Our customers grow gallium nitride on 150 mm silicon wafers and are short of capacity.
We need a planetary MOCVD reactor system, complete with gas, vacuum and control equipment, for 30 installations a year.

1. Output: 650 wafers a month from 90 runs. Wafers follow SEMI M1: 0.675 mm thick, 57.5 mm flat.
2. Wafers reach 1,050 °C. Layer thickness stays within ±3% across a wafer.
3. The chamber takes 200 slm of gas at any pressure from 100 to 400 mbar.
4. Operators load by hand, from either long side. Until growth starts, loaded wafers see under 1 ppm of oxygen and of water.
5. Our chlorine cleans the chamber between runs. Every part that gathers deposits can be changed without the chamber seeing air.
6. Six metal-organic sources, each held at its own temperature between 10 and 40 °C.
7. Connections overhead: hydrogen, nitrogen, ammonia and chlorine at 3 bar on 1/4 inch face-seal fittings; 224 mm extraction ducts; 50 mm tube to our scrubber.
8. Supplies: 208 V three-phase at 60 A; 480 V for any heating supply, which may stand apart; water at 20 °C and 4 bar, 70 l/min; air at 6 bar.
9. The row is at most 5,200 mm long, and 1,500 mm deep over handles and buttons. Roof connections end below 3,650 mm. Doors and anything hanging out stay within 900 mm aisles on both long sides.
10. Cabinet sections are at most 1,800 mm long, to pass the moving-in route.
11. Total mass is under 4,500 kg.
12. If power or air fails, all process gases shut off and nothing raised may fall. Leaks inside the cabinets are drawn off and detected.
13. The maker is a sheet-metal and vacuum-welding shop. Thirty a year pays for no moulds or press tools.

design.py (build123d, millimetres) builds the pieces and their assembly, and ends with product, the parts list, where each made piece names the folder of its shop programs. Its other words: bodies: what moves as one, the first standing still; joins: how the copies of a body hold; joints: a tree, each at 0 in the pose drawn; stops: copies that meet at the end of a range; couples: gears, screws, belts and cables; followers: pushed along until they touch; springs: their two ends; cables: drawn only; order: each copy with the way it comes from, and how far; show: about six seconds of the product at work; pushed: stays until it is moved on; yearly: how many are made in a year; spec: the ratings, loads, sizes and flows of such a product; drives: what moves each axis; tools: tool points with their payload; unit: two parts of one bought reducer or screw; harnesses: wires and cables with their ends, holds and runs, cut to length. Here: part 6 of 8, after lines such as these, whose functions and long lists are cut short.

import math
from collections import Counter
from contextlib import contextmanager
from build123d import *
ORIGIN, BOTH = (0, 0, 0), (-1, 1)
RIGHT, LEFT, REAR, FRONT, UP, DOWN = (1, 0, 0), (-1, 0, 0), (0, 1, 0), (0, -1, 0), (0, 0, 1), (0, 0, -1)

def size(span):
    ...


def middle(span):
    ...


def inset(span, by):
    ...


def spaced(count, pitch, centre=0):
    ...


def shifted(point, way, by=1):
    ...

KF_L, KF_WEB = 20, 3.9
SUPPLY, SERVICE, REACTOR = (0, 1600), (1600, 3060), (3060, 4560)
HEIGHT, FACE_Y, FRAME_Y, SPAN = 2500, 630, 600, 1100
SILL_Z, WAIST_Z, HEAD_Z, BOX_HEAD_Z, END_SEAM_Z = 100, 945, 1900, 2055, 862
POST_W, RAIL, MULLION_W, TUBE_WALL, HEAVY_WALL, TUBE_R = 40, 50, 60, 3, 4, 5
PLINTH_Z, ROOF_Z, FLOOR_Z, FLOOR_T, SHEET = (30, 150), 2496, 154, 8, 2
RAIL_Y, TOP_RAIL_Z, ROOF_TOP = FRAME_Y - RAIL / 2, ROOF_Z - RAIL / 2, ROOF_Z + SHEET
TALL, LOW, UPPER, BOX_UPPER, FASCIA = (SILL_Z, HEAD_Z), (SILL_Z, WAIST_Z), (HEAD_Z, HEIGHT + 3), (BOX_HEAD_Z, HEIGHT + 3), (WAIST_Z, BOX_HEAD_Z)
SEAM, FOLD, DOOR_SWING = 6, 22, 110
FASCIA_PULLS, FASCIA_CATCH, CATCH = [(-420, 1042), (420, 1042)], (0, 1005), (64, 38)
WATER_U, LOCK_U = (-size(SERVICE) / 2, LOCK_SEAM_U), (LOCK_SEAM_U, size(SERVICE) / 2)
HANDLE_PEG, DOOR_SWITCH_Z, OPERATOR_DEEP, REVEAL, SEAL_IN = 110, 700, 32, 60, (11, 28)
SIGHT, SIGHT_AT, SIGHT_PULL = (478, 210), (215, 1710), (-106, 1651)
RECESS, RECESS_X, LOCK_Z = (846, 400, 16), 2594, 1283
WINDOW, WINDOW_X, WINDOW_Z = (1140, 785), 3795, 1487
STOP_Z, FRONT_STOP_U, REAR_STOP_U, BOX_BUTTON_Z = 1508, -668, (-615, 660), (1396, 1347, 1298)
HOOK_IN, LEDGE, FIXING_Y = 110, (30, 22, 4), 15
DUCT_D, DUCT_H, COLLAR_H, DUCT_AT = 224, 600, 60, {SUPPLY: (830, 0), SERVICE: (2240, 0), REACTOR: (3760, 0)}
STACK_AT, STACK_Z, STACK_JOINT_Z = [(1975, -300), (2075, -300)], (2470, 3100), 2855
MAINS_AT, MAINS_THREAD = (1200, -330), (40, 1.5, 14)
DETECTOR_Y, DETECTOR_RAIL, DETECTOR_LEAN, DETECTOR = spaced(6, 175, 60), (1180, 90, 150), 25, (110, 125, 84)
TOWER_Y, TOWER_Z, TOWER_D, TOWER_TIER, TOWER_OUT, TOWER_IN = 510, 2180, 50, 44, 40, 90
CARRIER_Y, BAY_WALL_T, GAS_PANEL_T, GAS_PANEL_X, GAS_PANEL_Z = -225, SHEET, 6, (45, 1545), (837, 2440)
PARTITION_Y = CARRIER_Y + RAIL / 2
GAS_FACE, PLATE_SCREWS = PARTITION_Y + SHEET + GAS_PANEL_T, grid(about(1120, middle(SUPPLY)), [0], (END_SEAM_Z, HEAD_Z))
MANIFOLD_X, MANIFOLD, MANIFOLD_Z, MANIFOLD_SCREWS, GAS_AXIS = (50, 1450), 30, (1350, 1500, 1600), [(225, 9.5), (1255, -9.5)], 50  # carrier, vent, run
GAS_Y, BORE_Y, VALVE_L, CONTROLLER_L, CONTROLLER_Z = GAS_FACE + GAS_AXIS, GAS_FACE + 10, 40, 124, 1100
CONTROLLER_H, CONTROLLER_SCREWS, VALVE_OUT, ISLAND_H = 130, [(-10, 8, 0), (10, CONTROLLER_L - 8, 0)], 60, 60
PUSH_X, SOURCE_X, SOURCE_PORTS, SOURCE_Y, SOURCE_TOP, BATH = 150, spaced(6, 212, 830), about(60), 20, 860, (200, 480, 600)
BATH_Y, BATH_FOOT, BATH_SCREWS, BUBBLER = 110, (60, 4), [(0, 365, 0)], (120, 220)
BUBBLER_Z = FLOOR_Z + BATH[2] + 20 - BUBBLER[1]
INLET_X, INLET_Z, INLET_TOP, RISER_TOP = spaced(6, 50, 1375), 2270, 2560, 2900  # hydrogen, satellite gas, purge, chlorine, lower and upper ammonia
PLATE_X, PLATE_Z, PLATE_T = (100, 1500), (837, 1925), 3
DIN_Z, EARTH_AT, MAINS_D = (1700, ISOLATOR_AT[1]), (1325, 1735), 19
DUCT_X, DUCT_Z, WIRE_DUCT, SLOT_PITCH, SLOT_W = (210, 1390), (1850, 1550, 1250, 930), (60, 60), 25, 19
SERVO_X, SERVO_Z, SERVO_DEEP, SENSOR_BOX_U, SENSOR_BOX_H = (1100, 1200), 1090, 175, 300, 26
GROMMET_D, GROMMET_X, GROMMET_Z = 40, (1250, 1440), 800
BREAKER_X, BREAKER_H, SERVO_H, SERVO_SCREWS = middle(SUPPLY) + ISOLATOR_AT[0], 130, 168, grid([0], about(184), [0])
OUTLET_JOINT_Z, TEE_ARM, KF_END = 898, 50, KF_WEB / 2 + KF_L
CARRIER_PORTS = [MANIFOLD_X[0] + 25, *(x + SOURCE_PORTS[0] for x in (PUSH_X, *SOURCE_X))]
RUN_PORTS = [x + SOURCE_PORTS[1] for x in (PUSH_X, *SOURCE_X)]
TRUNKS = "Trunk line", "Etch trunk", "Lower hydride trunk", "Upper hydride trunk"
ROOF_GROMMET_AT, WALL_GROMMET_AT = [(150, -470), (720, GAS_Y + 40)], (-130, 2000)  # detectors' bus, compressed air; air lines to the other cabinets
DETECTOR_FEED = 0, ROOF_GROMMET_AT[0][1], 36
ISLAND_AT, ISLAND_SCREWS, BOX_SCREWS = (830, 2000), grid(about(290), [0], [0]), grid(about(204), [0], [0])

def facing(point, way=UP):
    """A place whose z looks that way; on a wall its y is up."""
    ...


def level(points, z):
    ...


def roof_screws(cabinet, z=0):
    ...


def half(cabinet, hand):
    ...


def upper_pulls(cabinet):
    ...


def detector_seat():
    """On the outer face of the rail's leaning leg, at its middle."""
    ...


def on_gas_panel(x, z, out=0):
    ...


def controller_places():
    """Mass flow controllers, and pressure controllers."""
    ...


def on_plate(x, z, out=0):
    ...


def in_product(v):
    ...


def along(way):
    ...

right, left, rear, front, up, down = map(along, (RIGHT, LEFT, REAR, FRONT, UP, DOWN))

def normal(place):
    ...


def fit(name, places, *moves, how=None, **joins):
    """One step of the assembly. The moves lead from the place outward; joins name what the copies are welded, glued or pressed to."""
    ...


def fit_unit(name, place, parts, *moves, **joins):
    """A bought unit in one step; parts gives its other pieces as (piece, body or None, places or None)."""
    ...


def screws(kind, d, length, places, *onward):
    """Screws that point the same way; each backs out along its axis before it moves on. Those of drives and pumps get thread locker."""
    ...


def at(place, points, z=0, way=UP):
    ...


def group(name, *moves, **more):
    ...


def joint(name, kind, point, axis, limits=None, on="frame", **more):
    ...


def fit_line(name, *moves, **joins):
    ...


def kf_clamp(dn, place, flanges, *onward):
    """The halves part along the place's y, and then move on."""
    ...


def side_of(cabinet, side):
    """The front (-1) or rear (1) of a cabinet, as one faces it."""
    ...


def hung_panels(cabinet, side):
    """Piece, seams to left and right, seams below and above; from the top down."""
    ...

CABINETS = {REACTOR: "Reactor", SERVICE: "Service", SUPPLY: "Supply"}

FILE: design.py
# ---- Gas bay and electrics


def fit_gas_panel():
    """Gives the controllers of the six inlets. Lines are orbital-welded to the glands of face seals, whose nuts free each valve and controller"""
    fit("Gas panel", (middle(SUPPLY), GAS_FACE, middle(GAS_PANEL_Z)))
    valves = []
    for name, z, ports in zip(("Carrier manifold", "Run manifold", "Run manifold"), MANIFOLD_Z, (CARRIER_PORTS, RUN_PORTS, RUN_PORTS)):
        fit(name, Location(Plane((middle(MANIFOLD_X), GAS_FACE, z), RIGHT, REAR)), rear(200))
        screws("Cap screw", 5, 35, [on_gas_panel(x, z + v, MANIFOLD) for x, v in MANIFOLD_SCREWS], rear(200))
        places = [on_gas_panel(x, z, MANIFOLD) * Rot(0, 0, 180 * (x == CARRIER_PORTS[0])) for x in ports]  # the hydrogen comes from above
        valves.append(fit("Vent valve" if z == MANIFOLD_Z[1] else "Source valve", places, rear(200)))
    flow, pressure = (fit(name, places, rear(200)) for name, places in zip(("Flow controller", "Pressure controller"), controller_places()))
    for point, aside in zip(CONTROLLER_SCREWS, (right, left)):
        screws("Cap screw", 4, 8, [place * Pos(*point[:2], 4) for place in sum(controller_places(), [])], aside(2), rear(200))
    for k, (x_in, x_out) in enumerate(zip(CARRIER_PORTS[1:], RUN_PORTS)):
        fit("Carrier line", (x_in, GAS_Y, CONTROLLER_Z + CONTROLLER_L), rear(200), weld=[flow[k], valves[0][k + 1]])
        fit("Vapour line", (x_out, GAS_Y, CONTROLLER_Z + CONTROLLER_L), rear(200), weld=[pressure[k], valves[1][k]])
        fit("Valve link", (x_out, GAS_Y, MANIFOLD_Z[1] + VALVE_L / 2), rear(200), weld=[valves[1][k], valves[2][k]])
        for x, unit in ((x_in, flow[k]), (x_out, pressure[k])) if k else ():
            fit("Source line", (x, GAS_Y, CONTROLLER_Z), rear(300), weld=[unit, f"Bubbler-{k}"])  # welded to the gland of a union, whose nut frees the bubbler
    fit_line("Push line", rear(300), weld=[flow[0], pressure[0]])
    inlets = [pressure[-1], *flow[len(RUN_PORTS):]]
    for k, (x, unit) in enumerate(zip(INLET_X, inlets)):
        valve = fit("Inlet valve", on_gas_panel(x, INLET_Z + CONTROLLER_L + VALVE_L / 2, GAS_AXIS), up(300), weld=unit)
        fit("Inlet line" if k < 4 else "Supply riser", (x, GAS_Y, INLET_Z + CONTROLLER_L + VALVE_L), up(600), weld=valve)
    fit("Valve island", on_gas_panel(*ISLAND_AT), rear(300))
    screws("Button screw", 5, 8, at(on_gas_panel(*ISLAND_AT), ISLAND_SCREWS, 4), rear(300))
    return inlets


def fit_gas_bay():
    for x in SOURCE_X:
        bath = fit("Bath", (x, SOURCE_Y, FLOOR_Z), rear(30), up())
        screws("Hexagon bolt", 8, 12, at(Pos(x, SOURCE_Y), BATH_SCREWS, FLOOR_Z + 4), up())
        fit("Bubbler", (x, SOURCE_Y, BUBBLER_Z), up(), rests=bath)
    fit("Vent offset", facing((MANIFOLD_X[1], BORE_Y, MANIFOLD_Z[1]), RIGHT), right(300), weld=["Run manifold-1", "Vent line-1"])
    fit_line("Run riser", left(50), up(), weld=["Run manifold-2", "Trunk line-1"])
    with group("gas panel", up()):
        inlets = fit_gas_panel()
    screws("Cap screw", 6, 16, [on_gas_panel(x, z) for x, _, z in PLATE_SCREWS], up(40), left())
    fit("Manifold cap", facing((MANIFOLD_X[1], BORE_Y, MANIFOLD_Z[0]), RIGHT), right(20), rear(), weld="Carrier manifold-1")
    for unit, name, onward in zip(inlets[:0:-1], ("Upper hydride riser", "Lower hydride riser", "Etch riser", "Purge riser", "Nitrogen line"), (*TRUNKS[:0:-1], "Purge drop", "Satellite drop")):
        fit_line(name, left(45), rear(), weld=[unit, f"{onward}-1"])
    fit_line("Hydrogen line", rear(200), up(), weld=[inlets[0], "Source valve-1"])
    fit("Grommet", [facing((x, PARTITION_Y + SHEET, GROMMET_Z), FRONT) for x in GROMMET_X], front(), snap="Partition-1")
    fit("Grommet", facing((SUPPLY[1] - POST_W - BAY_WALL_T, *WALL_GROMMET_AT), RIGHT), right(300), snap="Bay wall-1")


RAIL_ROWS = [{"Distribution block": [300], "Pump breaker": [425], "Branch breaker": spaced(4, 75, 612.5), "Contactor": spaced(4, 50, 875), "Terminal row": [1150]},
             {"Signal module": [325], "Bus coupler": [425], "Controller": [575], "Safety relay": [725], "Power supply": [875]}]


def fit_electrics():
    with group("mounting plate", front(10), up()):
        fit("Mounting plate", on_plate(middle(PLATE_X), middle(PLATE_Z)))
        for z in DUCT_Z:
            fit("Wiring duct", on_plate(middle(DUCT_X), z), front(200))
            screws("Button screw", 5, 6, [on_plate(x, z, 2) for x in inset(DUCT_X, 100)], front(200))
        for z, row in zip(DIN_Z, RAIL_ROWS):
            rail = fit("Din rail", on_plate(middle(DUCT_X), z), front(200))
            screws("Button screw", 5, 6, [on_plate(end, z, 1) for end in inset(DUCT_X, 12)], front(200))
            for name, xs in row.items():
                fit(name, [on_plate(x, z) for x in xs], front(200), snap=rail)
        for name, x in zip(("Lift drive", "Spin drive"), SERVO_X):
            fit(name, on_plate(x, SERVO_Z), front(200))
            screws("Button screw", 5, 8, at(on_plate(x, SERVO_Z), SERVO_SCREWS, 4), front(200))
        screws("Button screw", 5, 6, [on_plate(*EARTH_AT)], front(200))
    screws("Cap screw", 6, 16, [on_plate(x, z) for x, _, z in PLATE_SCREWS], front(200), up())
    place = on_plate(BREAKER_X, DIN_Z[1])
    pair = fit_unit("Main breaker", place, [("Breaker shaft", "breaker", None)], front(), snap=rail)
    joint("breaker", "hinge", shifted(place.position, FRONT, 95), REAR, (0, 90), holds_by=pair)


# ---- Roofs, panels and doors


def fit_roof(cabinet):
    name = CABINETS[cabinet]
    with group(f"{name} roof", up(1000)):
        sheet = fit(f"{name} roof", (middle(cabinet), 0, ROOF_Z))
        collar = fit("Duct collar", (*DUCT_AT[cabinet], ROOF_TOP), up(100), weld=sheet)
        if cabinet == REACTOR:
            fit("Tower pad", (REACTOR[1], TOWER_Y, ROOF_Z), down(50), weld=sheet)
        if cabinet == SUPPLY:
            carrier = fit("Detector rail", DETECTOR_RAIL_PLACE, up(100), weld=sheet)
            fit("Grommet", DETECTOR_RAIL_PLACE * facing(DETECTOR_FEED, RIGHT), right(200), snap=carrier)
            seat = DETECTOR_RAIL_PLACE * detector_seat()
            rail = fit("Din rail", seat, along(normal(seat))(200), weld=carrier)
            fit("Gas detector", [seat * Pos(-y, 0) for y in DETECTOR_Y], along(normal(seat))(200), snap=rail)
            fit("Grommet", level(ROOF_GROMMET_AT, ROOF_Z), up(300), snap=sheet)
            fit("Mains gland", (*MAINS_AT, ROOF_TOP), up(300))
            fit("Gland nut", facing((*MAINS_AT, ROOF_Z), DOWN), down(50))
        for (x, y), turn in zip(STACK_AT * (cabinet == SERVICE), (90, 0)):
            pipe = fit("Stack pipe", (x, y, STACK_Z[0]), up(700), weld=sheet)
            fit("Stack reducer", (x, y, STACK_Z[0]), down(50), weld=pipe)
            lower = fit("KF50 flange", facing((x, y, STACK_JOINT_Z - KF_WEB / 2), DOWN), up(300), weld=pipe)
            fit("KF50 ring", (x, y, STACK_JOINT_Z), up(300))
            with group(f"stack {x}", up(300)):
                upper = fit("KF50 flange", (x, y, STACK_JOINT_Z + KF_WEB / 2))
                fit("Stack extension", (x, y, STACK_JOINT_Z + KF_END), up(50), weld=upper)
            kf_clamp(50, Pos(x, y, STACK_JOINT_Z) * Rot(0, 0, turn), (lower, upper), up(300))
        fit("Duct", (*DUCT_AT[cabinet], ROOF_TOP), up(700), glue=collar)  # duct sealant
    screws("Button screw", 5, 10, at(Pos(), roof_screws(cabinet), ROOF_TOP), up(1000))


DETECTOR_RAIL_PLACE = Pos(40, 0, ROOF_TOP)


class Skin:
    """The outside of one side of a cabinet, or of an end of the row."""

    def __init__(self, frame):
        self.frame, self.out = frame, along(normal(frame * facing(ORIGIN, FRONT)))

    def sheet(self, name, us, zs):
        return fit(name, self.frame * Pos(middle(us), 0, middle(zs)))

    def outside(self, u, z, deep=0):
        return self.frame * facing((u, deep, z), FRONT)

    def inside(self, u, z, deep=SHEET):
        return self.frame * facing((u, deep, z), REAR)

    def snap(self, name, sheet, *places):
        fit(name, [self.outside(*place) for place in places], self.out(100), snap=sheet)

    def control(self, name, place, *parts):
        names = fit_unit(name, self.outside(*place), parts, self.out(200))
        fit("Ring nut", self.inside(*place), self.out(-200))
        return names


def skin_of(cabinet, side):
    return Skin(side_of(cabinet, side) * Pos(0, -FACE_Y))


def hang_panels(cabinet, side):
    skin = skin_of(cabinet, side)
    for name, us, zs in hung_panels(cabinet, side):
        hooks = skin.outside(0, zs[1] - SEAM / 2 - SHEET, FACE_Y - FRAME_Y - LEDGE[1]).position
        with group(f"{name} {side + 2}", up(2.9), skin.out(1000), turn={"at": in_product(hooks), "axis": in_product(right(side)), "angle": 3}):
            sheet = skin.sheet(name, us, zs)
            if zs == FASCIA:
                fit("Window reveal", [skin.frame * Pos(side * (middle(cabinet) - WINDOW_X), SHEET, WINDOW_Z) * Rot(0, turn, 0) for turn in (0, 180)], skin.out(-100), weld=sheet)
                skin.snap("Flush pull", sheet, *FASCIA_PULLS)
                skin.snap("Short pull", sheet, FASCIA_CATCH)
                for u in [FRONT_STOP_U] if side < 0 else REAR_STOP_U:
                    skin.control("Stop collar", (u, STOP_Z), ("Stop mushroom", None, None), *[("Stop guard", None, None)] * (side > 0))
                for button, z in zip(("Green button", "Green button", "Black button") * (side < 0), BOX_BUTTON_Z):
                    skin.control(button, (FRONT_STOP_U, z))
            elif name == "Sight panel":
                fit("Sight pane", skin.inside(*SIGHT_AT), rear(100), glue=sheet)
                skin.snap("Flush pull", sheet, SIGHT_PULL)
            elif name == "Recess panel":
                fit("Recess liner", (RECESS_X, SHEET - FACE_Y, LOCK_Z - RECESS[1] / 2 - SHEET), rear(100), weld=sheet)
            else:
                skin.snap("Flush pull", sheet, *upper_pulls(cabinet))
        screws("Button screw", 5, 8, at(skin.frame, [(middle(us), FIXING_Y)], zs[0] + SEAM / 2, DOWN), skin.out(1000))


def seal_size(us, zs):
    return size(us) - sum(SEAL_IN), size(zs) - 2 * SEAL_IN[0]


DOOR_SEALS = {"Service door seal": seal_size(half(SERVICE, 1), TALL), "Pump door seal": seal_size(half(SERVICE, 1), LOW),
              "Drive door seal": seal_size(half(REACTOR, 1), LOW), "Water door seal": seal_size(WATER_U, (WAIST_Z, HEAD_Z))}
